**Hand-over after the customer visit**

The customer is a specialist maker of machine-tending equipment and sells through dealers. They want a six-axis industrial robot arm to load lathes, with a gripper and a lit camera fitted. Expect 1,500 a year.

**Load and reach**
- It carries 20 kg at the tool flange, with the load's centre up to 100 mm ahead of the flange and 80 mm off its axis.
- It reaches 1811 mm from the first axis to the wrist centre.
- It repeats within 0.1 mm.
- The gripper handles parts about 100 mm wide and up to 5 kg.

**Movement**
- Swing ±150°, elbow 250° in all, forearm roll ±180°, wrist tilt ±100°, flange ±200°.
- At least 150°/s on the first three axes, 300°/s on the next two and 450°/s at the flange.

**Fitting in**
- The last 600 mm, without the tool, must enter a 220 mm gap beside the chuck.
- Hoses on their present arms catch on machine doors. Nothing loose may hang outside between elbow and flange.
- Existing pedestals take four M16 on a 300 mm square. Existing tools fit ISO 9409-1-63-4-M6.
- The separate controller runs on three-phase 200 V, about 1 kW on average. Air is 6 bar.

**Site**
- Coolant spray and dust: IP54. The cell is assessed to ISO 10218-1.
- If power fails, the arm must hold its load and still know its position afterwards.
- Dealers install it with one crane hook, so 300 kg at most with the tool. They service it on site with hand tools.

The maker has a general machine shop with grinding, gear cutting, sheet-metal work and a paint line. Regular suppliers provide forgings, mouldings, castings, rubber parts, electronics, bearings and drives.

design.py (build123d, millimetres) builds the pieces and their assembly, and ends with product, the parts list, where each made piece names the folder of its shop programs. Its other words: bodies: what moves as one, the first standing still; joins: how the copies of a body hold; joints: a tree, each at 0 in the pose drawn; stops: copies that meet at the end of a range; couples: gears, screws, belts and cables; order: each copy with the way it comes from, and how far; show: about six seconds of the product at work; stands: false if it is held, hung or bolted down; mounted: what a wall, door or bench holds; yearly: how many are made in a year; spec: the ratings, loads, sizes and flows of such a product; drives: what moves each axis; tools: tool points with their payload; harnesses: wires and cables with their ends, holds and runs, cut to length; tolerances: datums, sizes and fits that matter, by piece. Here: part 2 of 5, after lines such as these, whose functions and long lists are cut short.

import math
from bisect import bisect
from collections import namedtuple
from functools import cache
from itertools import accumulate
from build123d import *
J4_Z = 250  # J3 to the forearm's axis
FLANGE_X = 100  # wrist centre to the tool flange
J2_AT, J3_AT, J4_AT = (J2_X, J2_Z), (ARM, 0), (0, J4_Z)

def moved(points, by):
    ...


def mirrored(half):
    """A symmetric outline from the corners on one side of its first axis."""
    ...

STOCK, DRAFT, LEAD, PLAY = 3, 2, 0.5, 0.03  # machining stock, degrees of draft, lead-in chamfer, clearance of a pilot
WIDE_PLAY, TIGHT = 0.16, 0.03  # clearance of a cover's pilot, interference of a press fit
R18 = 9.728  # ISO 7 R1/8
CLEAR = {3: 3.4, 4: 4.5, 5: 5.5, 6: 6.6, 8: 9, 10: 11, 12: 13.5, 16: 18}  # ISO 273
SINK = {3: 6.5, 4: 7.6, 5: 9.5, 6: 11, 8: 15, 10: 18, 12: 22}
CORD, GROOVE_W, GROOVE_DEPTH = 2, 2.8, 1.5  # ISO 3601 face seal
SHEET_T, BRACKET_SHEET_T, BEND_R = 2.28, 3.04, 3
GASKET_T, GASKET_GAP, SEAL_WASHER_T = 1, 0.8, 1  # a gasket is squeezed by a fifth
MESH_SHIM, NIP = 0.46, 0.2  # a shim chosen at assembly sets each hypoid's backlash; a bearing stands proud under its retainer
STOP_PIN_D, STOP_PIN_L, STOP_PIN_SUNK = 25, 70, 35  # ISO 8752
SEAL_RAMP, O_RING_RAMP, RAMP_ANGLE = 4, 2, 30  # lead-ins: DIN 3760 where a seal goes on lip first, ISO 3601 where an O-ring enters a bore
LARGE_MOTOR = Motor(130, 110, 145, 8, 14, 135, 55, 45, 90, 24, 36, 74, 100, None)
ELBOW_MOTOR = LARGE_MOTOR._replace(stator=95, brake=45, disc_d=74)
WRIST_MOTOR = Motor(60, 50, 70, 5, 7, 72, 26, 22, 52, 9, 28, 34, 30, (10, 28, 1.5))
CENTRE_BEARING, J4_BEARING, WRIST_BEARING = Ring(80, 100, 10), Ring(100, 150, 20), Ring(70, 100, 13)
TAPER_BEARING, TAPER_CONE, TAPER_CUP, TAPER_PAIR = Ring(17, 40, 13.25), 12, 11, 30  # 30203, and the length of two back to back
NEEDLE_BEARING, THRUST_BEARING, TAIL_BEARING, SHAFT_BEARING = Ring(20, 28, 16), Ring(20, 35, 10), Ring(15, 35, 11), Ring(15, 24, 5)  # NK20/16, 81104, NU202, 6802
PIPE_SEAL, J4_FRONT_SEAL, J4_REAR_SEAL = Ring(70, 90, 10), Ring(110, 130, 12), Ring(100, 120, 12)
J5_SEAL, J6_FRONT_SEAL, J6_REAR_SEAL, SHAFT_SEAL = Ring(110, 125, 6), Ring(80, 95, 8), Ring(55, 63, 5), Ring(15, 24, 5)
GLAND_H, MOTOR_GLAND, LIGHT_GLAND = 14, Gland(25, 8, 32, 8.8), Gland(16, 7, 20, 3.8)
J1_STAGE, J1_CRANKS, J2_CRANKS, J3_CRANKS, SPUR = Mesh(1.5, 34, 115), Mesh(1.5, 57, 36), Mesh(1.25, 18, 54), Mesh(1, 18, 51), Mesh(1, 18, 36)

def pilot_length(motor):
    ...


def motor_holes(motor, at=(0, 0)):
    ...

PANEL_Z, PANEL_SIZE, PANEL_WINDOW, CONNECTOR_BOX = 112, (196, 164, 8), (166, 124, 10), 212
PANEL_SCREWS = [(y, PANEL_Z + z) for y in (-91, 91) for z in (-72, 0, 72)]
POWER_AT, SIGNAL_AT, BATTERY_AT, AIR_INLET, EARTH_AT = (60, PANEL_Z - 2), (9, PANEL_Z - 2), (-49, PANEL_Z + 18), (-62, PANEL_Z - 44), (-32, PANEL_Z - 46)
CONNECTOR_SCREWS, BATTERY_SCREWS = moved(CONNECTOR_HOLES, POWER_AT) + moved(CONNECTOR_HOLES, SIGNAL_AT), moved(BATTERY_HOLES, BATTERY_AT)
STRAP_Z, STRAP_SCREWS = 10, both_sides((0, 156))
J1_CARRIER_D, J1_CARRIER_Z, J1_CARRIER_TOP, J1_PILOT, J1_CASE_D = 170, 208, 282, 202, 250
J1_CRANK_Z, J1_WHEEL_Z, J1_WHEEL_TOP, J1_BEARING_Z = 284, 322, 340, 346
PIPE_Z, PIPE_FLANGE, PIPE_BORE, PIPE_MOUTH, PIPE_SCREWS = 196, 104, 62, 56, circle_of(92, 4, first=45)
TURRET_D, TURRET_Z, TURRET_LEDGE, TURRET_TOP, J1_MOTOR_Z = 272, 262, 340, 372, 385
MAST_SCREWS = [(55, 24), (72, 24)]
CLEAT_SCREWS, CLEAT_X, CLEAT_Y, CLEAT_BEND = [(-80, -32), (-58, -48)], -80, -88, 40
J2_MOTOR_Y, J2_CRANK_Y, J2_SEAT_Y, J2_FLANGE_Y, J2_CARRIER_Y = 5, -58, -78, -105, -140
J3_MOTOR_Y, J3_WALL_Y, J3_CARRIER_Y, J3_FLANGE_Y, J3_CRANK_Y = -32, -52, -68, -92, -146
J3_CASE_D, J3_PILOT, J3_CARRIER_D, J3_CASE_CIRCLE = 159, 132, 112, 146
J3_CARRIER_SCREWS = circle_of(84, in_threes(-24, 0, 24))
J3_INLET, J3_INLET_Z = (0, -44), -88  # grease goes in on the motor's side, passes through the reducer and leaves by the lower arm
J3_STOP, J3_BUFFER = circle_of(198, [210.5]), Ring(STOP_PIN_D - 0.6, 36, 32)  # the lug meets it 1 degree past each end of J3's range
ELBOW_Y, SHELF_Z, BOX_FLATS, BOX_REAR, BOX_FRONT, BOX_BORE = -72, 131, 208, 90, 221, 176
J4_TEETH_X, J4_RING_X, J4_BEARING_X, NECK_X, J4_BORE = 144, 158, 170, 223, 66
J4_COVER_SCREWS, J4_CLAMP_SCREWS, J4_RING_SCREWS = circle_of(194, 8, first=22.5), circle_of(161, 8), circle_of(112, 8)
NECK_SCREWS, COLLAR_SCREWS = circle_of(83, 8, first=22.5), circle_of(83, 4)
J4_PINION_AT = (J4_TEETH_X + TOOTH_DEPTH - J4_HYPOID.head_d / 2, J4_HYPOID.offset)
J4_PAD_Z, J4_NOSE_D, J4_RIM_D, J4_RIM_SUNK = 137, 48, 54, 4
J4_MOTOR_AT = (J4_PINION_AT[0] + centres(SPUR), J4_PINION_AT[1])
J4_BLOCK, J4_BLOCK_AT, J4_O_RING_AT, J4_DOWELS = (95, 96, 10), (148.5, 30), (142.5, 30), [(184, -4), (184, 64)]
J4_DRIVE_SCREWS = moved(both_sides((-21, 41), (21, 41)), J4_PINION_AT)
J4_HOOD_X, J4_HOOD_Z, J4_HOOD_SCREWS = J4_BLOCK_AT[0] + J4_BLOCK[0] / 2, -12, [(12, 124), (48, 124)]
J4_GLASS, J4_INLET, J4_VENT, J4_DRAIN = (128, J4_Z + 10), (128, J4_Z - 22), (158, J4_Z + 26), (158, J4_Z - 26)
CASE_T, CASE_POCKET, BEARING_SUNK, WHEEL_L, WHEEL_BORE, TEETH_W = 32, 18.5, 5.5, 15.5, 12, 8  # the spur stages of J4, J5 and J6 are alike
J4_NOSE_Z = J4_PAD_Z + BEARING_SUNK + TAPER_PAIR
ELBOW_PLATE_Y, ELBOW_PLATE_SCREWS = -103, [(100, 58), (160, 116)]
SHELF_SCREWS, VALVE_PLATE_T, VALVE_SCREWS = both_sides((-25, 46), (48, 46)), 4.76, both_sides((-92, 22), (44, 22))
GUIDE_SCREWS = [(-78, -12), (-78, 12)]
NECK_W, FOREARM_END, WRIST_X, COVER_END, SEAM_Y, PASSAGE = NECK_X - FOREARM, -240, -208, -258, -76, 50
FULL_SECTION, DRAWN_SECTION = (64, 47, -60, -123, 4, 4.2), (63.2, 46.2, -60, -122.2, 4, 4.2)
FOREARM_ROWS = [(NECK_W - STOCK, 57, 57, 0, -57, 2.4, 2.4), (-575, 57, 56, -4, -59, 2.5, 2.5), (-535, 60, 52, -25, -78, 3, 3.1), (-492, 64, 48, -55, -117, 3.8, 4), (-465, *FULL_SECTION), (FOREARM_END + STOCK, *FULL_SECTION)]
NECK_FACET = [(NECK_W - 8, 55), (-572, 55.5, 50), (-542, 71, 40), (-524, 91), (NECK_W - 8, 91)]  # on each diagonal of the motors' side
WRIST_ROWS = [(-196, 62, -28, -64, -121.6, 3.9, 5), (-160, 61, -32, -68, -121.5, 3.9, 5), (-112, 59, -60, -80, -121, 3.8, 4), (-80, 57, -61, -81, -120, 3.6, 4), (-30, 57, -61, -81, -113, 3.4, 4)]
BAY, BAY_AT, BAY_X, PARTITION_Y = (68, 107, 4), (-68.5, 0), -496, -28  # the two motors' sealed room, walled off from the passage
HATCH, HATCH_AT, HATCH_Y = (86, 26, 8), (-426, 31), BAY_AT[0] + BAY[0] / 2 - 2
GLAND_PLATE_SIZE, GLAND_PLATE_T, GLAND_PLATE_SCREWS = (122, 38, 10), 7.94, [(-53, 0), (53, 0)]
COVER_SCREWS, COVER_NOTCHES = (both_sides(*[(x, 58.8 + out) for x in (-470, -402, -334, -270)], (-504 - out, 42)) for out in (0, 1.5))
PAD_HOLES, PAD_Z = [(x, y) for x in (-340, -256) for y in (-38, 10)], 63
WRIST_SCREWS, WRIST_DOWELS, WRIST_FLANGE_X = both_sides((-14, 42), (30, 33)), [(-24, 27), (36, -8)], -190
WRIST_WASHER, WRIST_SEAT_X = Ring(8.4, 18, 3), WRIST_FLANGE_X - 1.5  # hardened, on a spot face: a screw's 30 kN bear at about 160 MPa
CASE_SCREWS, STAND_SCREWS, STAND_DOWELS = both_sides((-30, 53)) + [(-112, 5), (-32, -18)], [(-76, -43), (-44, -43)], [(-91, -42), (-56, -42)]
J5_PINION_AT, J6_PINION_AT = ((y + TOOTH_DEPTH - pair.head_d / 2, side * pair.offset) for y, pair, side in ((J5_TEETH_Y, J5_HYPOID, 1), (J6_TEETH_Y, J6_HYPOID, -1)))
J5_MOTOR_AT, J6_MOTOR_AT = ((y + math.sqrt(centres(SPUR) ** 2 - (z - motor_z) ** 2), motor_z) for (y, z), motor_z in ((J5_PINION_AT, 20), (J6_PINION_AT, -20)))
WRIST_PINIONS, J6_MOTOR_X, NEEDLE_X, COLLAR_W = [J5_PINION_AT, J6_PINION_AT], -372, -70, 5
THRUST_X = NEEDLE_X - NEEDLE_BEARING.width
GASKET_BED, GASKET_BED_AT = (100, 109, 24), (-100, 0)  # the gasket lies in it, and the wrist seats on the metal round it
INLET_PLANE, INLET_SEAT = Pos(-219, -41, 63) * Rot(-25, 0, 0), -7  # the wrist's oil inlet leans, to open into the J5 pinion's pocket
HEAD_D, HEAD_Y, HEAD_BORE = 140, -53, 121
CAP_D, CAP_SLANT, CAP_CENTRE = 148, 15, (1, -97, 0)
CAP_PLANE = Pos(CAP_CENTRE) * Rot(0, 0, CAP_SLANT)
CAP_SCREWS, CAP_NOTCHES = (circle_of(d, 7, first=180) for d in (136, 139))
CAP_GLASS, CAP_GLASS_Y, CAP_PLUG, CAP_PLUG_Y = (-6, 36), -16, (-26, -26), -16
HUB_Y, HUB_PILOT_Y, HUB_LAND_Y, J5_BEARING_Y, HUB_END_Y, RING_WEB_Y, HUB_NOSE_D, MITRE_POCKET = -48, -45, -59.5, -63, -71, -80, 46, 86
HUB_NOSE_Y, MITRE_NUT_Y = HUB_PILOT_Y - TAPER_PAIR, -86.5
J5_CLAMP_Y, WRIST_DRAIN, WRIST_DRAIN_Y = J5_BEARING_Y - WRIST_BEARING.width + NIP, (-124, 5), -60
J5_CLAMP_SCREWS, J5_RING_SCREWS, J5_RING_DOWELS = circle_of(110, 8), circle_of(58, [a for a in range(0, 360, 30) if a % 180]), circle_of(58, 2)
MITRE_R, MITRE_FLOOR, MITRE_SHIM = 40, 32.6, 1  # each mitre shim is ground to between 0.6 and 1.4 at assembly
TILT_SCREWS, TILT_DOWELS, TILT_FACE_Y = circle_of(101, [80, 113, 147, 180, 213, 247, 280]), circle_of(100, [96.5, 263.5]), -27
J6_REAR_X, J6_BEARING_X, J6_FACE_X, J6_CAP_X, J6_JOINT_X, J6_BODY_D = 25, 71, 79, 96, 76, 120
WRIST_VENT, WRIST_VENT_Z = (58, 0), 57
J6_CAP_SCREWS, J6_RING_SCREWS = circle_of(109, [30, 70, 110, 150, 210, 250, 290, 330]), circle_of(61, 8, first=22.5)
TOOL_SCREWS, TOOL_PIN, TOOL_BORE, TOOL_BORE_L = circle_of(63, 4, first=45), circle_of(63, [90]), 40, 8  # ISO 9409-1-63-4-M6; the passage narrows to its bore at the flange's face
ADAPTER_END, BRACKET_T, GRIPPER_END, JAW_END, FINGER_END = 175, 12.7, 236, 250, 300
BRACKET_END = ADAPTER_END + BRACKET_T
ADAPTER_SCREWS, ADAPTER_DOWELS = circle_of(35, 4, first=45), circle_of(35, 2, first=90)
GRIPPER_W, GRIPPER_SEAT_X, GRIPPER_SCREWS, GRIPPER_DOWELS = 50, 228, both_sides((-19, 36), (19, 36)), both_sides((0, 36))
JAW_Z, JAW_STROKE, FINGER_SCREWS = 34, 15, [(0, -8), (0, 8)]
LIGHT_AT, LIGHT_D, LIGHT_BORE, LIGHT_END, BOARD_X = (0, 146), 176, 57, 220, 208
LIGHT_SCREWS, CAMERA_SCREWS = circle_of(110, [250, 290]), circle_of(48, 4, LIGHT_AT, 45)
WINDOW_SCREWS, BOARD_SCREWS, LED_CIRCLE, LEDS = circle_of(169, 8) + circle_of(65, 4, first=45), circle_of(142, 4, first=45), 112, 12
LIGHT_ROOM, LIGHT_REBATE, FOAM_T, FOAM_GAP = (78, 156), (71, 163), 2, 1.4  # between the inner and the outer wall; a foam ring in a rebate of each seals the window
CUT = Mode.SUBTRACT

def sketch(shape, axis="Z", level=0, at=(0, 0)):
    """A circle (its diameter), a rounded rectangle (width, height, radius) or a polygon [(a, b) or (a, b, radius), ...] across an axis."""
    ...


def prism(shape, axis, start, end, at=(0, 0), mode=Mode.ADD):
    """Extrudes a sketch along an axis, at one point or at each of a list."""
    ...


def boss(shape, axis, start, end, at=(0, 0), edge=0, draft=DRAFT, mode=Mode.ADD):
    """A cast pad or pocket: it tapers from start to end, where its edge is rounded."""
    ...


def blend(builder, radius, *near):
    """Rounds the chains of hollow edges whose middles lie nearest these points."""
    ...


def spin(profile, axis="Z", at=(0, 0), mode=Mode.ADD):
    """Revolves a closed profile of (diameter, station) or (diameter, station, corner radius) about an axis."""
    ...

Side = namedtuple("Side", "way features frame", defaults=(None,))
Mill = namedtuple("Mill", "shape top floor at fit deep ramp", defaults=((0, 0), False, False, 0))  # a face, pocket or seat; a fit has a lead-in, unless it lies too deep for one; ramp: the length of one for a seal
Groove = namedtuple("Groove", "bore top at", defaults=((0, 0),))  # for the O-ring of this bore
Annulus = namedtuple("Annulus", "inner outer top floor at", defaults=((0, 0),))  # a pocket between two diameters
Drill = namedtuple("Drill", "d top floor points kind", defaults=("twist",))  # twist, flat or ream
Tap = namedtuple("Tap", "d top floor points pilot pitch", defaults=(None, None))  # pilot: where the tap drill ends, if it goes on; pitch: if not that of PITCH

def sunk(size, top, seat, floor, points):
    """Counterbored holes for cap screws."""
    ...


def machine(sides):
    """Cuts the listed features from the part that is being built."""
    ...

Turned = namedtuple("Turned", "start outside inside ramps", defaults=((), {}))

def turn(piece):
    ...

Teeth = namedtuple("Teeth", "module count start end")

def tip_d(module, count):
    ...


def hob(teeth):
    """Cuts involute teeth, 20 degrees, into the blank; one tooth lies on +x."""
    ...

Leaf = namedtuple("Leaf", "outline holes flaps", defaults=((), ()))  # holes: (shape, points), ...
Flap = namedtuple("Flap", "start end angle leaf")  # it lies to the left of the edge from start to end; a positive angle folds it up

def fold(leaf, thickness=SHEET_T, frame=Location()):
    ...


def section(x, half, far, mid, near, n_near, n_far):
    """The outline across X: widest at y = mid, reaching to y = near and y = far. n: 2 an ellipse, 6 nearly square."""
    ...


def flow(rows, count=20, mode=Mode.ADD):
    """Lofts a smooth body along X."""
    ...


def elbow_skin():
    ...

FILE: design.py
@cache
def elbow_room():
    with BuildPart() as room:
        spin([(0, BOX_REAR - 30), (BOX_BORE - 6, BOX_REAR - 30), (BOX_BORE - 6, BOX_REAR + 14), (188, BOX_REAR + 22, 4), (188, J4_BEARING_X - STOCK, 6),
              (J4_BEARING.od - 6, J4_BEARING_X - STOCK), (J4_BEARING.od - 6, J4_BEARING_X + 17), (118, J4_BEARING_X + 17), (118, BOX_FRONT + 30), (0, BOX_FRONT + 30)], "X", J4_AT)
        boss([(-130, -130), (130, -130), (130, 0), (84, 0, 5), (84, 118, 14), (-40, 118, 14), (-82, 74, 20), (-82, 0, 5), (-130, 0)], "Y", 66, J3_MOTOR_Y + STOCK)
    return room.part


ELBOW_CUTS = [
    Side("-Y", [Mill(150, ELBOW_Y - 4, ELBOW_Y), Mill(J3_CARRIER_D, ELBOW_Y, J3_CARRIER_Y, fit=True), Groove(100, J3_CARRIER_Y), Drill(42, J3_CARRIER_Y, J3_MOTOR_Y + 5, [(0, 0)], "flat"),
                Drill(CLEAR[10], J3_CARRIER_Y, J3_WALL_Y + 1, J3_CARRIER_SCREWS), Drill(46, ELBOW_Y - 4, ELBOW_Y, J3_STOP, "flat"), Drill(STOP_PIN_D, ELBOW_Y, ELBOW_Y + STOP_PIN_SUNK, J3_STOP, "flat"),
                Drill(24, ELBOW_PLATE_Y - 4, ELBOW_PLATE_Y, ELBOW_PLATE_SCREWS, "flat"), Tap(8, ELBOW_PLATE_Y, ELBOW_PLATE_Y + 17, ELBOW_PLATE_SCREWS)]),
    Side("+Y", [Mill((144, 144, 26), J3_MOTOR_Y + 6, J3_MOTOR_Y), Mill(ELBOW_MOTOR.pilot, J3_MOTOR_Y, J3_WALL_Y, fit=True), Groove(116, J3_MOTOR_Y), Tap(8, J3_MOTOR_Y, J3_MOTOR_Y - 19, motor_holes(ELBOW_MOTOR)),
                Drill(26, BOX_FLATS / 2 + 2, BOX_FLATS / 2 - 2, [J4_GLASS, J4_INLET, J4_VENT, J4_DRAIN], "flat"), Tap(16, BOX_FLATS / 2 - 2, 86, [J4_GLASS], 82), Tap(R18, BOX_FLATS / 2 - 2, 88, [J4_INLET], 84),
                Tap(6, BOX_FLATS / 2 - 2, 86, [J4_VENT], 83), Tap(8, BOX_FLATS / 2 - 2, 86, [J4_DRAIN], 83)]),
    Side("-X", [Mill((300, 256, 42), BOX_REAR - 6, BOX_REAR, (0, J4_Z + 24.5)), Mill(BOX_BORE, BOX_REAR, BOX_REAR + 22, J4_AT, True), Mill(BOX_BORE - 2, J4_BEARING_X - 5, J4_BEARING_X + NIP, J4_AT),
                Mill(J4_BEARING.od, J4_BEARING_X + NIP, J4_BEARING_X + J4_BEARING.width, J4_AT, True), Mill(134, J4_BEARING_X + J4_BEARING.width, J4_BEARING_X + J4_BEARING.width + 2, J4_AT),
                Groove(180, BOX_REAR, J4_AT), Tap(5, BOX_REAR, BOX_REAR + 12, moved(J4_COVER_SCREWS, J4_AT))]),
    Side("+X", [Mill((260, 260, 45), BOX_FRONT + 6, BOX_FRONT, J4_AT), Mill(J4_FRONT_SEAL.od, BOX_FRONT, BOX_FRONT - J4_FRONT_SEAL.width, J4_AT, True)]),
    Side("+Z", [Mill((170, 220, 26), SHELF_Z + 6, SHELF_Z, (-20, 0)), Tap(6, SHELF_Z, SHELF_Z - 11, SHELF_SCREWS)]),
    Side("-Z", [Mill((116, 130, 26), J4_PAD_Z - 6, J4_PAD_Z, (J4_BLOCK_AT[0] + 7.5, J4_BLOCK_AT[1] + 9)), Mill(J4_NOSE_D, J4_PAD_Z, J4_NOSE_Z + 4, J4_PINION_AT, True),
                Mill(J4_RIM_D + 0.5, J4_PAD_Z, J4_PAD_Z + J4_RIM_SUNK, J4_PINION_AT), Drill(5, J4_PAD_Z, J4_PAD_Z + 6, J4_DOWELS[:1], "ream"),
                Drill(14, J3_INLET_Z - 5, J3_INLET_Z, [J3_INLET], "flat"), Tap(6, J3_INLET_Z, J3_INLET_Z + 10, [J3_INLET], 1 - ELBOW_MOTOR.pilot / 2),
                Drill(5.1, J4_PAD_Z, J4_PAD_Z + 6, J4_DOWELS[1:])])]  # one dowel locates, the other only stops turning
ELBOW_JIG = [Side("-Z", [Tap(5, J4_PAD_Z, J4_PAD_Z + 12, J4_DRIVE_SCREWS)]), Side("-X", [Tap(5, J4_BEARING_X + NIP, J4_BEARING_X + 11, moved(J4_CLAMP_SCREWS, J4_AT))])]


def make_elbow_casing():
    with BuildPart() as casing:
        add(elbow_skin())
        add(elbow_room(), mode=CUT)
        machine(ELBOW_CUTS + ELBOW_JIG)
    return casing.part


@cache
def forearm_body():
    """Forearm and cover as one body."""
    with BuildPart() as skin:
        flow(FOREARM_ROWS, 28)
    return skin.part


@cache
def forearm_skin():
    with BuildPart() as skin:
        add(forearm_body())
        prism([(NECK_W, SEAM_Y - 2), (COVER_END - 2, SEAM_Y - 2), (COVER_END - 2, -140), (NECK_W, -140)], "Z", -80, 80, mode=CUT)
        for angle in (45, 135):
            extrude(Rot(angle, 0, 0) * sketch(NECK_FACET, "Y"), 60, both=True, mode=CUT)
        boss(22, "Z", 50, PAD_Z + 2, PAD_HOLES, draft=15)
    return skin.part


@cache
def forearm_room():
    with BuildPart() as room:
        flow([(-590, 36, 36, 0, -36, 2, 2), (-560, 46, 46, -4, -48, 2.5, 2.5), (-530, 48, 43, 0, -44, 3, 3), (-496, 54, 39, -6, PARTITION_Y, 5, 3.2), (-270, 54, 39, -6, PARTITION_Y, 5, 3.2)], 16)
        prism(BAY, "X", BAY_X, FOREARM_END + 30, BAY_AT)
        prism((32, 78, 6), "X", -280, FOREARM_END + 28, (-95, 0))
        prism((GLAND_PLATE_SIZE[0] + 2, 60, 10), "Y", PARTITION_Y - 3, HATCH_Y - 1.5, (HATCH_AT[0], HATCH_AT[1] + 10.5), CUT)  # pad for the gland plate
        prism(J4_BORE, "X", NECK_W - 30, -580)
        prism(PASSAGE + 2, "X", -280, FOREARM_END + 30)
    return room.part


FOREARM_CUTS = [
    Side("-Y", [Mill((340, 220, 42), -126, SEAM_Y, (COVER_END - 170, 0)), Tap(4, SEAM_Y, SEAM_Y + 8.5, COVER_SCREWS),
                Mill((GLAND_PLATE_SIZE[0] + 10, 46, 10), HATCH_Y - 4, HATCH_Y, (HATCH_AT[0], HATCH_AT[1] - 3)), Mill(HATCH, HATCH_Y, PARTITION_Y + 7, HATCH_AT),
                Tap(5, HATCH_Y, PARTITION_Y + 4, moved(GLAND_PLATE_SCREWS, HATCH_AT))]),
    Side("+X", [Mill((260, 220, 45), FOREARM_END + 6, FOREARM_END, (-37, 0)), Tap(8, FOREARM_END, FOREARM_END - 21, WRIST_SCREWS), Drill(6, FOREARM_END, FOREARM_END - 10, WRIST_DOWELS, "ream")]),
    Side("-X", [Mill((210, 210, 45), NECK_W - 6, NECK_W), Mill(J4_BORE + 6, NECK_W, NECK_W + 5, fit=True), Tap(6, NECK_W, NECK_W + 15, NECK_SCREWS)]),
    Side("+Z", [Drill(20, PAD_Z + 4, PAD_Z, PAD_HOLES, "flat"), Tap(8, PAD_Z, PAD_Z - 18, PAD_HOLES)])]


def make_forearm():
    with BuildPart() as forearm:
        add(forearm_skin())
        add(forearm_room(), mode=CUT)
        machine(FOREARM_CUTS)
    return forearm.part


@cache
def forearm_cover_skin():
    with BuildPart() as skin:
        add(forearm_body())
        prism([(NECK_W, SEAM_Y + 2), (COVER_END + 3, SEAM_Y + 2), (COVER_END + 1, -130), (NECK_W, -130)], "Z", -80, 80, mode=Mode.INTERSECT)
    return skin.part


@cache
def forearm_cover_room():
    with BuildPart() as room:
        loft([sketch((length, width, 8), "Y", y, (COVER_END + 12 - length / 2, 0)) for y, length, width in ((SEAM_Y + 4, 251, 106), (-101, 248, 104), (-111, 234, 80), (-116, 226, 56))], ruled=True)
    return room.part


def notched(top, seat, floor, points, notches):
    """Seats for M4 screws that break out through a rim."""
    return [Drill(10.5, top, seat, notches, "flat"), Drill(CLEAR[4], seat, floor, points)]


FOREARM_COVER_CUTS = [Side("+Y", [Mill((380, 220, 45), SEAM_Y + 5, SEAM_Y, (-400, 0)), Mill((24, 160, 10), SEAM_Y, -125, (COVER_END - FOAM_GAP + 12, 0))]),
                      Side("-Y", notched(-118, SEAM_Y - 6, SEAM_Y + 1, COVER_SCREWS, COVER_NOTCHES))]


def make_forearm_cover():
    with BuildPart() as cover:
        add(forearm_cover_skin())
        add(forearm_cover_room(), mode=CUT)
        machine(FOREARM_COVER_CUTS)
    return cover.part


@cache
def wrist_skin():
    with BuildPart() as skin:
        flow(WRIST_ROWS, 16)
        extrude(section(WRIST_X - STOCK, *DRAWN_SECTION), WRIST_FLANGE_X - WRIST_X + STOCK, dir=(1, 0, 0))
        boss(PASSAGE + 18, "X", WRIST_FLANGE_X - 4, -160, edge=3)
        loft([sketch(HEAD_D, "Y", HEAD_Y + 2), CAP_PLANE * sketch(CAP_D, "Y", -2)])
        blend(skin, 4, (-56, -88, 0))
    return skin.part


@cache
def wrist_room():
    with BuildPart() as room:
        spin([(0, HEAD_Y + 25), (86, HEAD_Y + 25), (86, RING_WEB_Y + 1), (HEAD_BORE - 5, RING_WEB_Y + 1), (HEAD_BORE - 5, -145), (0, -145)], "Y")
        prism((28, 60, 10), "X", -182, -116, (J5_PINION_AT[0], (J5_PINION_AT[1] + J6_PINION_AT[1]) / 2))  # oil room
        prism([(-186, -86, 5), (-186, -40, 6), (-160, -44, 20), (-132, -63, 6), (-132, -86, 5)], "Z", -47, 47)  # it hollows the root of the arm
        for at in WRIST_PINIONS:
            spin([(0, WRIST_X - 25), (29, WRIST_X - 25), (29, THRUST_X - STOCK), (19, THRUST_X - STOCK), (19, -30), (0, -30)], "X", at)
        spin([(0, WRIST_X - 25), (PASSAGE + 2, WRIST_X - 25), (PASSAGE + 2, -159.9, 4), (PASSAGE + 11, -159.9), (PASSAGE + 2, -140), (0, -140)], "X")  # passage with its bell-mouth
    return room.part


WRIST_CUTS = [
    Side("-X", [Mill((260, 220, 45), WRIST_X - 6, WRIST_X, (-37, 0)),
                Mill(THRUST_BEARING.od, WRIST_X, THRUST_X, WRIST_PINIONS, True), Mill(NEEDLE_BEARING.od, THRUST_X, NEEDLE_X, WRIST_PINIONS, True, deep=True), Drill(24, NEEDLE_X, -43, WRIST_PINIONS, "flat"),  # no chamfer tool reaches the needle seats
                Tap(36, WRIST_X, WRIST_X + BEARING_SUNK + 2, WRIST_PINIONS, WRIST_X + BEARING_SUNK + 3.6),
                Drill(CLEAR[8], WRIST_X, WRIST_FLANGE_X + 1, WRIST_SCREWS), Tap(5, WRIST_X, WRIST_X + 11, CASE_SCREWS), Drill(6, WRIST_X, WRIST_X + 10, WRIST_DOWELS, "ream")]),
    Side("-Y", [Mill(HEAD_BORE, -120, J5_CLAMP_Y), Mill(WRIST_BEARING.od, J5_CLAMP_Y, J5_BEARING_Y, fit=True), Mill(91, J5_BEARING_Y, HEAD_Y + 3),
                Tap(4, J5_CLAMP_Y, J5_BEARING_Y - 3, J5_CLAMP_SCREWS)]),
    Side("+Y", [Mill(HEAD_D + 20, HEAD_Y + 4, HEAD_Y), Mill(J5_SEAL.od, HEAD_Y, HUB_LAND_Y - 0.5, fit=True),
                Drill(12, WRIST_DRAIN_Y + 12, WRIST_DRAIN_Y, [WRIST_DRAIN], "flat"), Tap(6, WRIST_DRAIN_Y, WRIST_DRAIN_Y - 10, [WRIST_DRAIN], -81)]),
    Side("+X", [Drill(WRIST_WASHER.od + 1, WRIST_FLANGE_X + 1, WRIST_SEAT_X, WRIST_SCREWS, "flat")]),
    Side("-Y", [Mill(CAP_D + 1, -24, 0), Tap(4, 0, 8, CAP_SCREWS)], CAP_PLANE)]


def make_wrist_housing():
    with BuildPart() as housing:
        add(wrist_skin())
        add(wrist_room(), mode=CUT)
        machine(WRIST_CUTS)
    return housing.part


@cache
def wrist_cap_skin():
    """A dome that ends in a round facet, which leans forward."""
    def ring(d, x, height, lean):
        return Pos(x, -height, 0) * Rot(0, 0, lean) * sketch(d, "Y")
    with BuildPart() as skin:
        loft([ring(CAP_D, 0, -2, 0), ring(CAP_D - 4, 1, 6, 0.5), ring(122, 9, 14, 4), ring(88, 24, 21, 13)])
    return skin.part


@cache
def wrist_cap_room():
    with BuildPart() as room:
        loft([sketch(130, "Y", 3), sketch(102, "Y", -9, (4, 0))])
    return room.part


WRIST_CAP_CUTS = [Side("+Y", [Mill((240, 240, 45), 5, 0)]),
                  Side("-Y", [*notched(-22, -4, 1, CAP_SCREWS, CAP_NOTCHES), Drill(23, -34, CAP_GLASS_Y, [CAP_GLASS], "flat"), Tap(16, CAP_GLASS_Y, -5, [CAP_GLASS], -2),
                              Drill(12, -34, CAP_PLUG_Y, [CAP_PLUG], "flat"), Tap(6, CAP_PLUG_Y, -5, [CAP_PLUG], -2)])]


def make_wrist_cap():
    with BuildPart() as cap:
        add(wrist_cap_skin())
        add(wrist_cap_room(), mode=CUT)
        machine(WRIST_CAP_CUTS)
    return cap.part


@cache
def tilting_skin():
    with BuildPart() as skin:
        spin([(0, J6_REAR_X - 2), (92, J6_REAR_X - 2, 4), (J6_BODY_D, 50, 30), (J6_BODY_D + 1, J6_FACE_X + 2), (0, J6_FACE_X + 2)], "X")
        boss(119, "Y", HEAD_Y - 2, TILT_FACE_Y, edge=3)
        prism([(-100, HEAD_Y - 1), (58, HEAD_Y - 1), (70, -70), (-100, -70)], "Z", -80, 80, mode=CUT)
        blend(skin, 2.5, (38, -40, 0))
    return skin.part


@cache
def tilting_room():
    with BuildPart() as room:
        spin([(0, 0), (52, 0), (52, 34), (80, 34), (80, 100), (0, 100)], "X")
        boss(MITRE_POCKET - 2 * STOCK, "Y", HEAD_Y - 2, -MITRE_FLOOR - STOCK)
    return room.part


TILTING_CUTS = [
    Side("-Y", [Mill((230, 210, 45), HEAD_Y - 9, HEAD_Y - 5, (8, 0)), Mill(HEAD_D + 8, HEAD_Y - 5, HEAD_Y + 1), Mill(J5_SEAL.bore + 1, HEAD_Y + 1, HUB_Y), Mill(MITRE_POCKET, HUB_Y, -MITRE_FLOOR, fit=True),
                Drill(CLEAR[5], HUB_Y, TILT_FACE_Y + 1, TILT_SCREWS), Drill(5, HUB_Y, HUB_Y + 7, TILT_DOWELS, "ream")]),
    Side("+X", [Mill((210, 210, 45), J6_FACE_X + 4, J6_FACE_X), Mill(WRIST_BEARING.od, J6_FACE_X, J6_BEARING_X, fit=True), Mill(MITRE_POCKET + 2, J6_BEARING_X, MITRE_FLOOR),
                Mill(J6_REAR_SEAL.od, MITRE_FLOOR, J6_REAR_X + 1, fit=True), Mill(J6_REAR_SEAL.bore + 2, J6_REAR_X + 1, J6_REAR_X - 3), Tap(4, J6_FACE_X, J6_FACE_X - 12, J6_CAP_SCREWS)]),
    Side("+Y", [Drill(SINK[5], TILT_FACE_Y + 1, TILT_FACE_Y - 5.5, TILT_SCREWS, "flat")]),
    Side("+Z", [Drill(12, WRIST_VENT_Z + 5, WRIST_VENT_Z, [WRIST_VENT], "flat"), Tap(6, WRIST_VENT_Z, WRIST_VENT_Z - 10, [WRIST_VENT], MITRE_POCKET / 2)])]


def make_tilting_body():
    with BuildPart() as body:
        add(tilting_skin())
        add(tilting_room(), mode=CUT)
        machine(TILTING_CUTS)
    return body.part


# ================================================================ turned pieces and gears
Keyway = namedtuple("Keyway", "width reach start end")  # DIN 6885, on +x


def broach(keyway):
    prism((keyway.reach, keyway.width, 0), "Z", keyway.start, keyway.end, (keyway.reach / 2, 0), CUT)


CABLE_PIPE = Turned(PIPE_Z, [(PIPE_FLANGE - WIDE_PLAY, PIPE_Z + 6), (PIPE_SEAL.bore, TURRET_TOP + 6)], [(PIPE_BORE, TURRET_TOP + 6)], {TURRET_TOP + 6: SEAL_RAMP})
CABLE_PIPE_CUTS = [Side("-Z", [Drill(CLEAR[5], PIPE_Z, PIPE_Z + 7, PIPE_SCREWS)])]


def make_cable_pipe():
    with BuildPart() as pipe:
        turn(CABLE_PIPE)
        machine(CABLE_PIPE_CUTS)
    return pipe.part

CENTRE_GEAR = Turned(J1_CARRIER_TOP - CENTRE_BEARING.width,
                     [(CENTRE_BEARING.bore + TIGHT, J1_CARRIER_TOP), (tip_d(J1_CRANKS.module, J1_CRANKS.pinion), J1_CRANK_Z + 14), (81, J1_WHEEL_Z), (tip_d(J1_STAGE.module, J1_STAGE.wheel), J1_WHEEL_TOP),
                      (86, J1_BEARING_Z), (CENTRE_BEARING.bore + TIGHT, J1_BEARING_Z + CENTRE_BEARING.width)], [(PIPE_SEAL.bore + 2, J1_BEARING_Z + CENTRE_BEARING.width)])
CENTRE_GEAR_TEETH = [Teeth(J1_CRANKS.module, J1_CRANKS.pinion, J1_CARRIER_TOP, J1_CRANK_Z + 14), Teeth(J1_STAGE.module, J1_STAGE.wheel, J1_WHEEL_Z, J1_WHEEL_TOP)]


def make_centre_gear():
    with BuildPart() as gear:
        turn(CENTRE_GEAR)
        for teeth in CENTRE_GEAR_TEETH:
            hob(teeth)
    return gear.part


def on_motor_shaft(start, steps, face):
    """A gear that is keyed on a large motor's shaft and drawn against its end by an M6 screw; face is the motor's flange."""
    end, mouth = face - LARGE_MOTOR.shaft_l, face - 7
    return Turned(start, [*steps, (36, mouth)], [(CLEAR[6], end), (LARGE_MOTOR.shaft_d, mouth)]), Keyway(8, 15.3, end + 3, mouth)


J1_PINION, J1_PINION_KEYWAY = on_motor_shaft(J1_WHEEL_Z - 2, [(tip_d(J1_STAGE.module, J1_STAGE.pinion), J1_WHEEL_TOP + 2)], J1_MOTOR_Z)
J1_PINION_TEETH = Teeth(J1_STAGE.module, J1_STAGE.pinion, J1_WHEEL_Z - 2, J1_WHEEL_TOP + 2)
J2_INPUT, J2_INPUT_KEYWAY = on_motor_shaft(J2_CRANK_Y - 2, [(tip_d(J2_CRANKS.module, J2_CRANKS.pinion), J2_CRANK_Y + 11), (19, J2_MOTOR_Y - 40)], J2_MOTOR_Y)
J2_INPUT_TEETH = Teeth(J2_CRANKS.module, J2_CRANKS.pinion, J2_CRANK_Y - 2, J2_CRANK_Y + 11)
J3_INPUT, J3_INPUT_KEYWAY = on_motor_shaft(J3_CRANK_Y - 2, [(tip_d(J3_CRANKS.module, J3_CRANKS.pinion), J3_CRANK_Y + 11), (15, J3_CRANK_Y + 25), (20, J3_MOTOR_Y - 40)], J3_MOTOR_Y)
J3_INPUT_TEETH = Teeth(J3_CRANKS.module, J3_CRANKS.pinion, J3_CRANK_Y - 2, J3_CRANK_Y + 11)


def make_j1_pinion():
    with BuildPart() as gear:
        turn(J1_PINION)
        broach(J1_PINION_KEYWAY)
        hob(J1_PINION_TEETH)
    return gear.part


def make_j2_input_gear():
    with BuildPart() as gear:
        turn(J2_INPUT)
        broach(J2_INPUT_KEYWAY)
        hob(J2_INPUT_TEETH)
    return gear.part


def make_j3_input_gear():
    with BuildPart() as gear:
        turn(J3_INPUT)
        broach(J3_INPUT_KEYWAY)
        hob(J3_INPUT_TEETH)
    return gear.part


# It spreads the carrier screws' 48 kN each over the aluminium wall, at about 160 MPa.
J3_SEAT_Y = J3_WALL_Y + 4
J3_RING = Turned(J3_WALL_Y, [(ELBOW_MOTOR.pilot - 3, J3_SEAT_Y)], [(60, J3_SEAT_Y)])
J3_RING_CUTS = [Side("+Z", [Drill(CLEAR[10], J3_SEAT_Y, J3_WALL_Y - 1, J3_CARRIER_SCREWS)])]


def make_j3_pressure_ring():
    with BuildPart() as ring:
        turn(J3_RING)
        machine(J3_RING_CUTS)
    return ring.part


J4_JOINT_X, NECK_SEAT_X, COLLAR_SEAT_X = J4_BEARING_X + 14, 136, 200
J4_SPINDLE = Turned(BOX_REAR - 6, [(J4_REAR_SEAL.bore - PLAY, J4_RING_X), (122, J4_RING_X + 8), (112, J4_BEARING_X), (J4_BEARING.bore, J4_JOINT_X)], [(J4_BORE, J4_JOINT_X)], {BOX_REAR - 6: SEAL_RAMP})
J4_SPINDLE_CUTS = [Side("-Z", [Drill(SINK[6], BOX_REAR - 6, NECK_SEAT_X, NECK_SCREWS, "flat")]),
                   Side("+Z", [Drill(CLEAR[6], J4_JOINT_X, NECK_SEAT_X - 1, NECK_SCREWS), Tap(5, J4_JOINT_X, J4_JOINT_X - 11, COLLAR_SCREWS), Drill(CLEAR[5], J4_BEARING_X, J4_RING_X + 8, J4_RING_SCREWS, "flat"),
                               Tap(5, J4_RING_X + 8, J4_RING_X - 2, J4_RING_SCREWS)])]


def make_j4_spindle():
    with BuildPart() as spindle:
        turn(J4_SPINDLE)
        machine(J4_SPINDLE_CUTS)
    return spindle.part


J4_COLLAR = Turned(J4_JOINT_X + GASKET_GAP, [(J4_BEARING.bore, J4_BEARING_X + J4_BEARING.width), (J4_FRONT_SEAL.bore, NECK_X), (J4_BORE + 6 - PLAY, NECK_X + 4)], [(J4_BORE, NECK_X + 4)],
                   {J4_BEARING_X + J4_BEARING.width: 2})
J4_COLLAR_CUTS = [Side("+Z", [Drill(CLEAR[6], NECK_X, J4_JOINT_X - 1, NECK_SCREWS), *sunk(5, NECK_X, COLLAR_SEAT_X, J4_JOINT_X - 1, COLLAR_SCREWS)])]


def make_j4_collar():
    with BuildPart() as collar:
        turn(J4_COLLAR)
        machine(J4_COLLAR_CUTS)
    return collar.part


J4_CLAMP = Turned(J4_BEARING_X - 6, [(BOX_BORE - 4, J4_BEARING_X)], [(136, J4_BEARING_X)])
J4_CLAMP_CUTS = [Side("+Z", [Drill(CLEAR[5], J4_BEARING_X, J4_CLAMP.start - 1, J4_CLAMP_SCREWS)])]


def make_j4_bearing_retainer():
    with BuildPart() as ring:
        turn(J4_CLAMP)
        machine(J4_CLAMP_CUTS)
    return ring.part


J4_COVER = Turned(BOX_REAR - 7, [(207, BOX_REAR), (BOX_BORE - WIDE_PLAY, BOX_REAR + 9)], [(J4_REAR_SEAL.bore + 4, BOX_REAR - 4), (J4_REAR_SEAL.od, BOX_REAR + 9)])
J4_COVER_CUTS = [Side("-Z", [Drill(CLEAR[5], J4_COVER.start, BOX_REAR + 1, J4_COVER_SCREWS), Tap(5, J4_COVER.start, J4_COVER.start + 10, GUIDE_SCREWS)])]


def make_j4_rear_cover():
    with BuildPart() as cover:
        turn(J4_COVER)
        machine(J4_COVER_CUTS)
    return cover.part


def taper_seats(start):
    """The bore for two taper roller bearings, with a shoulder between their cups."""
    return [(TAPER_BEARING.od, start + TAPER_BEARING.width), (33, start + TAPER_PAIR - TAPER_BEARING.width), (TAPER_BEARING.od, start + TAPER_PAIR)]


# Its rim stands proud of the pad, and the gear case clamps it.
J4_SLEEVE = Turned(J4_PAD_Z - NIP, [(J4_RIM_D, J4_PAD_Z + J4_RIM_SUNK), (J4_NOSE_D - PLAY, J4_NOSE_Z)], taper_seats(J4_PAD_Z + BEARING_SUNK))


def make_j4_pinion_housing():
    with BuildPart() as sleeve:
        turn(J4_SLEEVE)
    return sleeve.part


# It is ground to the gap measured between its own two cones, less 0.02 of preload.
CONE_GAP = TAPER_PAIR - 2 * TAPER_CONE
CONE_SPACER = Turned(0, [(23, CONE_GAP)], [(TAPER_BEARING.bore + 0.2, CONE_GAP)])


def make_cone_spacer():
    with BuildPart() as tube:
        turn(CONE_SPACER)
    return tube.part


# It carries the screw ring's 2.5 kN to the thrust bearings and, being aluminium, grows with the housing.
COLLAR_X = THRUST_X - THRUST_BEARING.width - COLLAR_W
SPACER_X = WRIST_X + BEARING_SUNK + TAIL_BEARING.width
WRIST_SPACER = Turned(SPACER_X, [(THRUST_BEARING.od - WIDE_PLAY, COLLAR_X - THRUST_BEARING.width)], [(28.575, COLLAR_X - THRUST_BEARING.width)])
WRIST_SPACER_CUTS = [Side("+X", [Drill(8, THRUST_BEARING.od / 2, -THRUST_BEARING.od / 2, [(0, -170), (0, -128)])])]  # oil holes


def make_wrist_spacer():
    with BuildPart() as tube:
        turn(WRIST_SPACER)
        machine(WRIST_SPACER_CUTS)
    return tube.part


# Spur wheel and motor pinion count their stations from the open face of their gear case.
WHEEL_START, SET_SCREW_AT = BEARING_SUNK - WHEEL_L, 16
SPUR_WHEEL = Turned(WHEEL_START, [(tip_d(SPUR.module, SPUR.wheel), WHEEL_START + TEETH_W), (22, BEARING_SUNK)], [(WHEEL_BORE, BEARING_SUNK)])
SPUR_WHEEL_TEETH, SPUR_WHEEL_KEYWAY = Teeth(SPUR.module, SPUR.wheel, WHEEL_START, WHEEL_START + TEETH_W), Keyway(4, 7.8, WHEEL_START, BEARING_SUNK)


def make_spur_wheel():
    with BuildPart() as gear:
        turn(SPUR_WHEEL)
        broach(SPUR_WHEEL_KEYWAY)
        hob(SPUR_WHEEL_TEETH)
    return gear.part


def set_screw_hole(motor_face, hub_d=SHAFT_BEARING.bore):
    return [Side("-X", [Tap(3, -hub_d / 2, -2, [(0, motor_face + SET_SCREW_AT)], 0)])]


PINION_TEETH = Teeth(SPUR.module, SPUR.pinion, WHEEL_START - 0.5, WHEEL_START + TEETH_W + 0.5)
MOTOR_PINION = Turned(-24, [(SHAFT_BEARING.bore, PINION_TEETH.start), (tip_d(SPUR.module, SPUR.pinion), PINION_TEETH.end)], [(WRIST_MOTOR.shaft_d, PINION_TEETH.end)])
MOTOR_PINION_CUTS, MOTOR_PINION_KEYWAY = set_screw_hole(-CASE_T), Keyway(3, 5.9, MOTOR_PINION.start, PINION_TEETH.end)


def make_motor_pinion():
    with BuildPart() as gear:
        turn(MOTOR_PINION)
        broach(MOTOR_PINION_KEYWAY)
        machine(MOTOR_PINION_CUTS)
        hob(PINION_TEETH)
    return gear.part


J6_MOTOR_BACK = J6_MOTOR_X - WRIST_X
# The end with the set screw's hole is turned down to pass inside the seal's lip, and a ramp at each step opens the lip.
SHAFT_END, SHAFT_STEP, SHAFT_NECK_D = J6_MOTOR_BACK + 6, J6_MOTOR_BACK + SET_SCREW_AT + 3, 14
SHAFT_CASE_START = FOREARM_END - WRIST_X - 3  # hard from here on: the seal's track, the bearing's seat and the teeth
DRIVE_SHAFT = Turned(SHAFT_END, [(SHAFT_NECK_D, SHAFT_STEP), *MOTOR_PINION.outside], [(WRIST_MOTOR.shaft_d, J6_MOTOR_BACK + WRIST_MOTOR.shaft_l + 1), (0, PINION_TEETH.end)], {SHAFT_END: 1, SHAFT_STEP: 1.5})
DRIVE_SHAFT_CUTS, DRIVE_SHAFT_KEYWAY = set_screw_hole(J6_MOTOR_BACK, SHAFT_NECK_D), MOTOR_PINION_KEYWAY._replace(start=DRIVE_SHAFT.start, end=J6_MOTOR_BACK + 20)


def make_j6_drive_shaft():
    with BuildPart() as shaft:
        turn(DRIVE_SHAFT)
        broach(DRIVE_SHAFT_KEYWAY)
        machine(DRIVE_SHAFT_CUTS)
        hob(PINION_TEETH)
    return shaft.part


J5_HUB = Turned(HUB_NOSE_Y, [(HUB_NOSE_D - PLAY, HUB_END_Y), (WRIST_BEARING.bore, J5_BEARING_Y), (80, HUB_LAND_Y), (J5_SEAL.bore, HUB_Y), (MITRE_POCKET - PLAY, HUB_PILOT_Y)], taper_seats(HUB_NOSE_Y), {HUB_LAND_Y: 1})
J5_HUB_CUTS = [Side("-Z", [Tap(4, HUB_END_Y, HUB_END_Y + 9, J5_RING_SCREWS), Drill(5, HUB_END_Y, HUB_END_Y + 6, J5_RING_DOWELS, "ream"), Tap(5, HUB_LAND_Y, HUB_Y + 2, TILT_SCREWS)]),
               Side("+Z", [Groove(88, HUB_Y), Drill(5, HUB_Y, HUB_Y - 6, TILT_DOWELS, "ream")])]


def make_j5_hub():
    with BuildPart() as hub:
        turn(J5_HUB)
        machine(J5_HUB_CUTS)
    return hub.part


J5_CLAMP = Turned(RING_WEB_Y, [(HEAD_BORE - 1, J5_BEARING_Y - WRIST_BEARING.width)], [(90, J5_BEARING_Y - WRIST_BEARING.width)])
J5_CLAMP_CUTS = [Side("-Z", [Drill(CLEAR[4], RING_WEB_Y, RING_WEB_Y + 5, J5_CLAMP_SCREWS)])]


def make_j5_bearing_retainer():
    with BuildPart() as ring:
        turn(J5_CLAMP)
        machine(J5_CLAMP_CUTS)
    return ring.part


J6_SHOULDER_X, J6_SEAL_X = J6_BEARING_X + WRIST_BEARING.width, J6_CAP_X - J6_FRONT_SEAL.width - 1
J6_CAP = Turned(J6_FACE_X + GASKET_GAP, [(J6_BODY_D - 1, J6_CAP_X - 8), (104, J6_CAP_X)], [(WRIST_BEARING.od, J6_SHOULDER_X), (90, J6_SEAL_X), (J6_FRONT_SEAL.od, J6_CAP_X)])
J6_CAP_CUTS = [Side("+Z", sunk(4, J6_CAP_X, J6_SHOULDER_X + 2, J6_FACE_X - 1, J6_CAP_SCREWS))]


def make_j6_bearing_housing():
    with BuildPart() as cap:
        turn(J6_CAP)
        machine(J6_CAP_CUTS)
    return cap.part


FLANGE = Turned(J6_JOINT_X, [(WRIST_BEARING.bore, J6_SHOULDER_X + MITRE_SHIM), (J6_FRONT_SEAL.bore, FLANGE_X)], [(PASSAGE, FLANGE_X - TOOL_BORE_L), (TOOL_BORE, FLANGE_X)], {FLANGE_X: SEAL_RAMP})
FLANGE_CUTS = [Side("+Z", [*sunk(4, FLANGE_X, FLANGE_X - 5, J6_JOINT_X - 1, J6_RING_SCREWS), Tap(6, FLANGE_X, FLANGE_X - 10, TOOL_SCREWS), Drill(6, FLANGE_X, FLANGE_X - 7, TOOL_PIN, "ream")])]


def make_tool_flange():
    with BuildPart() as flange:
        turn(FLANGE)
        machine(FLANGE_CUTS)
    return flange.part


ADAPTER = Turned(FLANGE_X - 4, [(TOOL_BORE - PLAY, FLANGE_X), (80, FLANGE_X + 8), (48, ADAPTER_END)], [(32, ADAPTER_END - 22), (0, ADAPTER_END)])
ADAPTER_CUTS = [Side("-Z", [Drill(CLEAR[6], FLANGE_X, FLANGE_X + 9, TOOL_SCREWS), Drill(6.1, FLANGE_X, FLANGE_X + 9, TOOL_PIN)]),
                Side("+Z", [Tap(6, ADAPTER_END, ADAPTER_END - 16, ADAPTER_SCREWS), Drill(6, ADAPTER_END, ADAPTER_END - 7, ADAPTER_DOWELS, "ream")]), Side("+X", [Mill((22, 40, 10), 25, 9, (0, 135))]),
                Side("-X", [Drill(4, -24, -10, [(-9, 115), (9, 115)], "flat")])]


def make_tool_adapter():
    with BuildPart() as adapter:
        turn(ADAPTER)
        machine(ADAPTER_CUTS)
    return adapter.part


LIGHT = Turned(BRACKET_END, [(144, BRACKET_END + 8), (149, BOARD_X - 5), (LIGHT_D, LIGHT_END)], [(LIGHT_ROOM[0] - 7, BOARD_X), (LIGHT_BORE, LIGHT_END)])
LIGHT_LEAD_AT, LIGHT_FLOOR = (54, 0), BRACKET_END + LIGHT_GLAND.length
LIGHT_CUTS = [Side("+Z", [Annulus(*LIGHT_REBATE, LIGHT_END, LIGHT_END - FOAM_GAP), Annulus(*LIGHT_ROOM, LIGHT_END - FOAM_GAP, BOARD_X), Annulus(LIGHT_ROOM[0], 134, BOARD_X, LIGHT_FLOOR),
                          Tap(3, LIGHT_END, LIGHT_END - 7, WINDOW_SCREWS), Tap(3, BOARD_X, BOARD_X - 8, BOARD_SCREWS)]),
              Side("-Z", [Tap(5, BRACKET_END, BRACKET_END + 9, LIGHT_SCREWS), Tap(LIGHT_GLAND.thread, BRACKET_END, LIGHT_FLOOR + 3, [LIGHT_LEAD_AT])])]


def make_light_housing():
    with BuildPart() as housing:
        turn(LIGHT)
        machine(LIGHT_CUTS)
    return housing.part


# ================================================================ milled pieces
WHEEL_ROOM, PINION_ROOM = 41, 26


def spur_pockets(face, wheel, pinion):
    """Room for a spur stage in a gear case whose open face lies at this station."""
    return [Mill(WHEEL_ROOM, face, face - CASE_POCKET, wheel), Mill(PINION_ROOM, face, face - CASE_POCKET, pinion)]


MOTOR_RECESS = pilot_length(WRIST_MOTOR) + GROOVE_DEPTH  # the pilot presses an O-ring on its floor


def motor_seat(face, at):
    return [Mill(WRIST_MOTOR.pilot, face, face + MOTOR_RECESS, at, True), Tap(WRIST_MOTOR.screw, face, face + 8.5, motor_holes(WRIST_MOTOR, at))]


J4_CASE_CUTS = [Side("+Z", [*spur_pockets(J4_PAD_Z, J4_PINION_AT, J4_MOTOR_AT), Groove(72, J4_PAD_Z, J4_O_RING_AT), Drill(5, J4_PAD_Z, J4_PAD_Z - 7, J4_DOWELS, "ream")]),
                Side("-Z", [*motor_seat(J4_PAD_Z - CASE_T, J4_MOTOR_AT), Drill(22, J4_PAD_Z - CASE_T, J4_PAD_Z - CASE_POCKET + 1, [J4_MOTOR_AT], "flat"),
                            *sunk(5, J4_PAD_Z - CASE_T, J4_PAD_Z - 25, J4_PAD_Z + 1, J4_DRIVE_SCREWS)]),
                Side("+X", [Tap(5, J4_HOOD_X, J4_HOOD_X - 10, J4_HOOD_SCREWS)])]


def make_j4_gear_case():
    with BuildPart() as case:
        prism(J4_BLOCK, "Z", J4_PAD_Z - CASE_T, J4_SLEEVE.start, J4_BLOCK_AT)
        machine(J4_CASE_CUTS)
    return case.part


@cache
def wrist_case_skin():
    with BuildPart() as skin:
        loft([section(FOREARM_END - 2, *FULL_SECTION), section(WRIST_X + 2, *DRAWN_SECTION)])
    return skin.part


WRIST_CASE_CUTS = [
    Side("+X", [Mill((280, 230, 45), WRIST_X + 4, WRIST_X, (-37, 0)), Mill(GASKET_BED, WRIST_X, WRIST_X - GASKET_GAP, GASKET_BED_AT),
                *spur_pockets(WRIST_X, J5_PINION_AT, J5_MOTOR_AT), *spur_pockets(WRIST_X, J6_PINION_AT, J6_MOTOR_AT), Mill(PASSAGE + 2, WRIST_X, FOREARM_END - 1),
                Mill(SHAFT_BEARING.od - TIGHT / 2, WRIST_X - CASE_POCKET, WRIST_X - CASE_POCKET - SHAFT_BEARING.width, J6_MOTOR_AT, True), Drill(CLEAR[8], WRIST_X, FOREARM_END - 1, WRIST_SCREWS),
                *sunk(5, WRIST_X, FOREARM_END + 10, FOREARM_END - 1, STAND_SCREWS), Drill(6, WRIST_X, FOREARM_END - 1, WRIST_DOWELS, "ream")]),
    Side("-X", [Mill((280, 230, 45), FOREARM_END - 4, FOREARM_END, (-37, 0)), *motor_seat(FOREARM_END, J5_MOTOR_AT), Mill(SHAFT_SEAL.od, FOREARM_END, FOREARM_END + SHAFT_SEAL.width, J6_MOTOR_AT, True),
                Drill(21, FOREARM_END, WRIST_X - CASE_POCKET + 1, [J5_MOTOR_AT, J6_MOTOR_AT], "flat"), *sunk(5, FOREARM_END, WRIST_X - 21, WRIST_X + 1, CASE_SCREWS),
                Drill(5, FOREARM_END, FOREARM_END + 6, STAND_DOWELS, "ream")]),
    Side("+Z", [Drill(SINK[8], 5, INLET_SEAT, [(0, 0)], "flat"), Tap(8, INLET_SEAT, INLET_SEAT - 12, [(0, 0)], -46)], INLET_PLANE)]


def make_wrist_gear_case():
    with BuildPart() as case:
        add(wrist_case_skin())
        machine(WRIST_CASE_CUTS)
    return case.part


STAND_SQUARE, STAND_BAR, STAND_FLANGE = 60.325, 17, 10
STAND_CUTS = [Side("+Z", [Mill((220, 150, 34), 12, J6_MOTOR_AT[1] - WRIST_MOTOR.square / 2 + STAND_BAR, (J6_MOTOR_X + STAND_FLANGE + 110, J6_MOTOR_AT[0]))]),
              Side("-X", [*motor_seat(J6_MOTOR_X, J6_MOTOR_AT), Drill(21, J6_MOTOR_X, J6_MOTOR_X + STAND_FLANGE + 1, [J6_MOTOR_AT], "flat")]),
              Side("+X", [Tap(5, FOREARM_END, FOREARM_END - 12, STAND_SCREWS), Drill(5, FOREARM_END, FOREARM_END - 7, STAND_DOWELS[1:], "ream"), Drill(5.1, FOREARM_END, FOREARM_END - 7, STAND_DOWELS[:1])])]


def make_j6_motor_stand():
    with BuildPart() as stand:
        prism((STAND_SQUARE, STAND_SQUARE, 0), "X", J6_MOTOR_X, FOREARM_END, J6_MOTOR_AT)
        machine(STAND_CUTS)
    return stand.part


FINGER_W, FINGER_FOOT, FINGER_BACK, FINGER_GRIP, FINGER_OUT = 15.88, 9, -15, 24, 36  # z from the jaw's middle
FINGER_CUTS = [Side("-X", [Drill(CLEAR[5], JAW_END, JAW_END + FINGER_FOOT + 1, FINGER_SCREWS)])]
FINGER_OUTLINE = [(JAW_END, FINGER_BACK), (JAW_END + FINGER_FOOT, FINGER_BACK, 2), (JAW_END + FINGER_FOOT, FINGER_GRIP, 7), (FINGER_END, FINGER_GRIP, 2), (FINGER_END, FINGER_OUT - 4, 3), (JAW_END + 20, FINGER_OUT), (JAW_END, FINGER_OUT, 4)]


def make_finger():
    with BuildPart() as finger:
        prism(FINGER_OUTLINE, "Y", -FINGER_W / 2, FINGER_W / 2)
        machine(FINGER_CUTS)
    return finger.part


CAMERA_BRACKET = Leaf([(y, z, r) for z, y, r in mirrored([(-48, GRIPPER_W / 2, 6), (40, GRIPPER_W / 2, 40), (70, 34, 40), (176, 34, 10)])], [(34, [LIGHT_AT])])
CAMERA_BRACKET_CUTS = [Side("+Z", [*sunk(6, BRACKET_T, 6.2, -0.5, ADAPTER_SCREWS), Drill(6, BRACKET_T, -0.5, ADAPTER_DOWELS, "ream"), Tap(5, BRACKET_T, -2, GRIPPER_SCREWS),
                                   Drill(5, BRACKET_T, BRACKET_T - 6, GRIPPER_DOWELS, "ream"), Drill(CLEAR[5], BRACKET_T, -0.5, moved(LIGHT_SCREWS, LIGHT_AT)), Drill(CLEAR[3], BRACKET_T, -0.5, CAMERA_SCREWS)])]
CAMERA_BRACKET_JIG = [Side("+X", [Tap(4, GRIPPER_W / 2, GRIPPER_W / 2 - 9, [(0, BRACKET_T / 2)])])]


def make_camera_bracket():
    with BuildPart() as bracket:
        fold(CAMERA_BRACKET, BRACKET_T)
        machine(CAMERA_BRACKET_CUTS + CAMERA_BRACKET_JIG)
    return bracket.part


# ================================================================ sheet pieces
def box(x0, x1, y0, y1, radius=0):
    """A rectangle's corners; those at y1 are rounded."""
    tips = [(x1, y1, radius), (x0, y1, radius)] if radius else [(x1, y1), (x0, y1)]
    return [(x0, y0), (x1, y0), *tips]


SLOT_ALONG, SLOT_ACROSS = (7, 3.4, 1.5), (3.4, 7, 1.5)  # for cable ties
PANEL_T = 4.76
PANEL = Leaf([(y * PANEL_SIZE[0] / 2, PANEL_Z + z * PANEL_SIZE[1] / 2, PANEL_SIZE[2]) for y, z in ((-1, -1), (1, -1), (1, 1), (-1, 1))],
             [(CLEAR[5], PANEL_SCREWS), ((35, 112, 3), [POWER_AT, SIGNAL_AT]), ((59, 59, 6), [BATTERY_AT]), (14.3, [AIR_INLET])])
PANEL_CUTS = [Side("+Z", [Tap(4, PANEL_T, -2, CONNECTOR_SCREWS + BATTERY_SCREWS), Tap(5, PANEL_T, -2, [EARTH_AT])])]


def make_connector_panel():
    with BuildPart() as panel:
        fold(PANEL, PANEL_T)
        machine(PANEL_CUTS)
    return panel.part


STRAP_BEND, STRAP_TIE = 20, 78  # the tongue that the harness is tied to, well before it turns up into the pipe
STRAP = Leaf([(16, -164, 9), (-16, -164, 9), (-16, -40), (-8, -30), (-8, -26), (-14, -26), (-14, 26), (-8, 26), (-8, 30), (-16, 40), (-16, 164, 9), (16, 164, 9)], [(CLEAR[5], STRAP_SCREWS)],
             [Flap((-14, -26), (-14, 26), STRAP_BEND, Leaf(box(0, 52, 0, STRAP_TIE + 10, 6), [(SLOT_ACROSS, [(8, STRAP_TIE), (44, STRAP_TIE)])]))])


def make_base_cable_bracket():
    with BuildPart() as bracket:
        fold(STRAP)
    return bracket.part


MAST = Leaf([(48, -17), (72, -17), (72, 8), (79, 15, 4), (79, 33, 4), (48, 33, 4)], [(CLEAR[6], MAST_SCREWS)],
            [Flap((72, -17), (48, -17), 90, Leaf([(0, 0), (24, 0), (24, 30, 10), (96, 30, 6), (96, 100, 6), (50, 100, 6), (50, 72, 10), (16, 72, 6), (0, 50)], [(SLOT_ACROSS, [(57, 86), (87, 86)])]))])


def make_turret_cable_bracket():
    with BuildPart() as bracket:
        fold(MAST, BRACKET_SHEET_T)
    return bracket.part


CLEAT = Leaf([(CLEAT_X - 26, CLEAT_Y), (CLEAT_X + 26, CLEAT_Y), (CLEAT_X + 26, CLEAT_Y + 14), (CLEAT_X + 32, CLEAT_Y + 26), (CLEAT_X + 32, -22, 8), (CLEAT_X - 12, -22, 8), (CLEAT_X - 26, -50)], [(CLEAR[6], CLEAT_SCREWS)],
             [Flap((CLEAT_X + 26, CLEAT_Y), (CLEAT_X - 26, CLEAT_Y), -CLEAT_BEND, Leaf(box(0, 52, 0, 30, 6), [(SLOT_ACROSS, [(9, 18), (43, 18)])]))])


def make_sleeve_cleat():
    with BuildPart() as cleat:
        fold(CLEAT, BRACKET_SHEET_T)
    return cleat.part
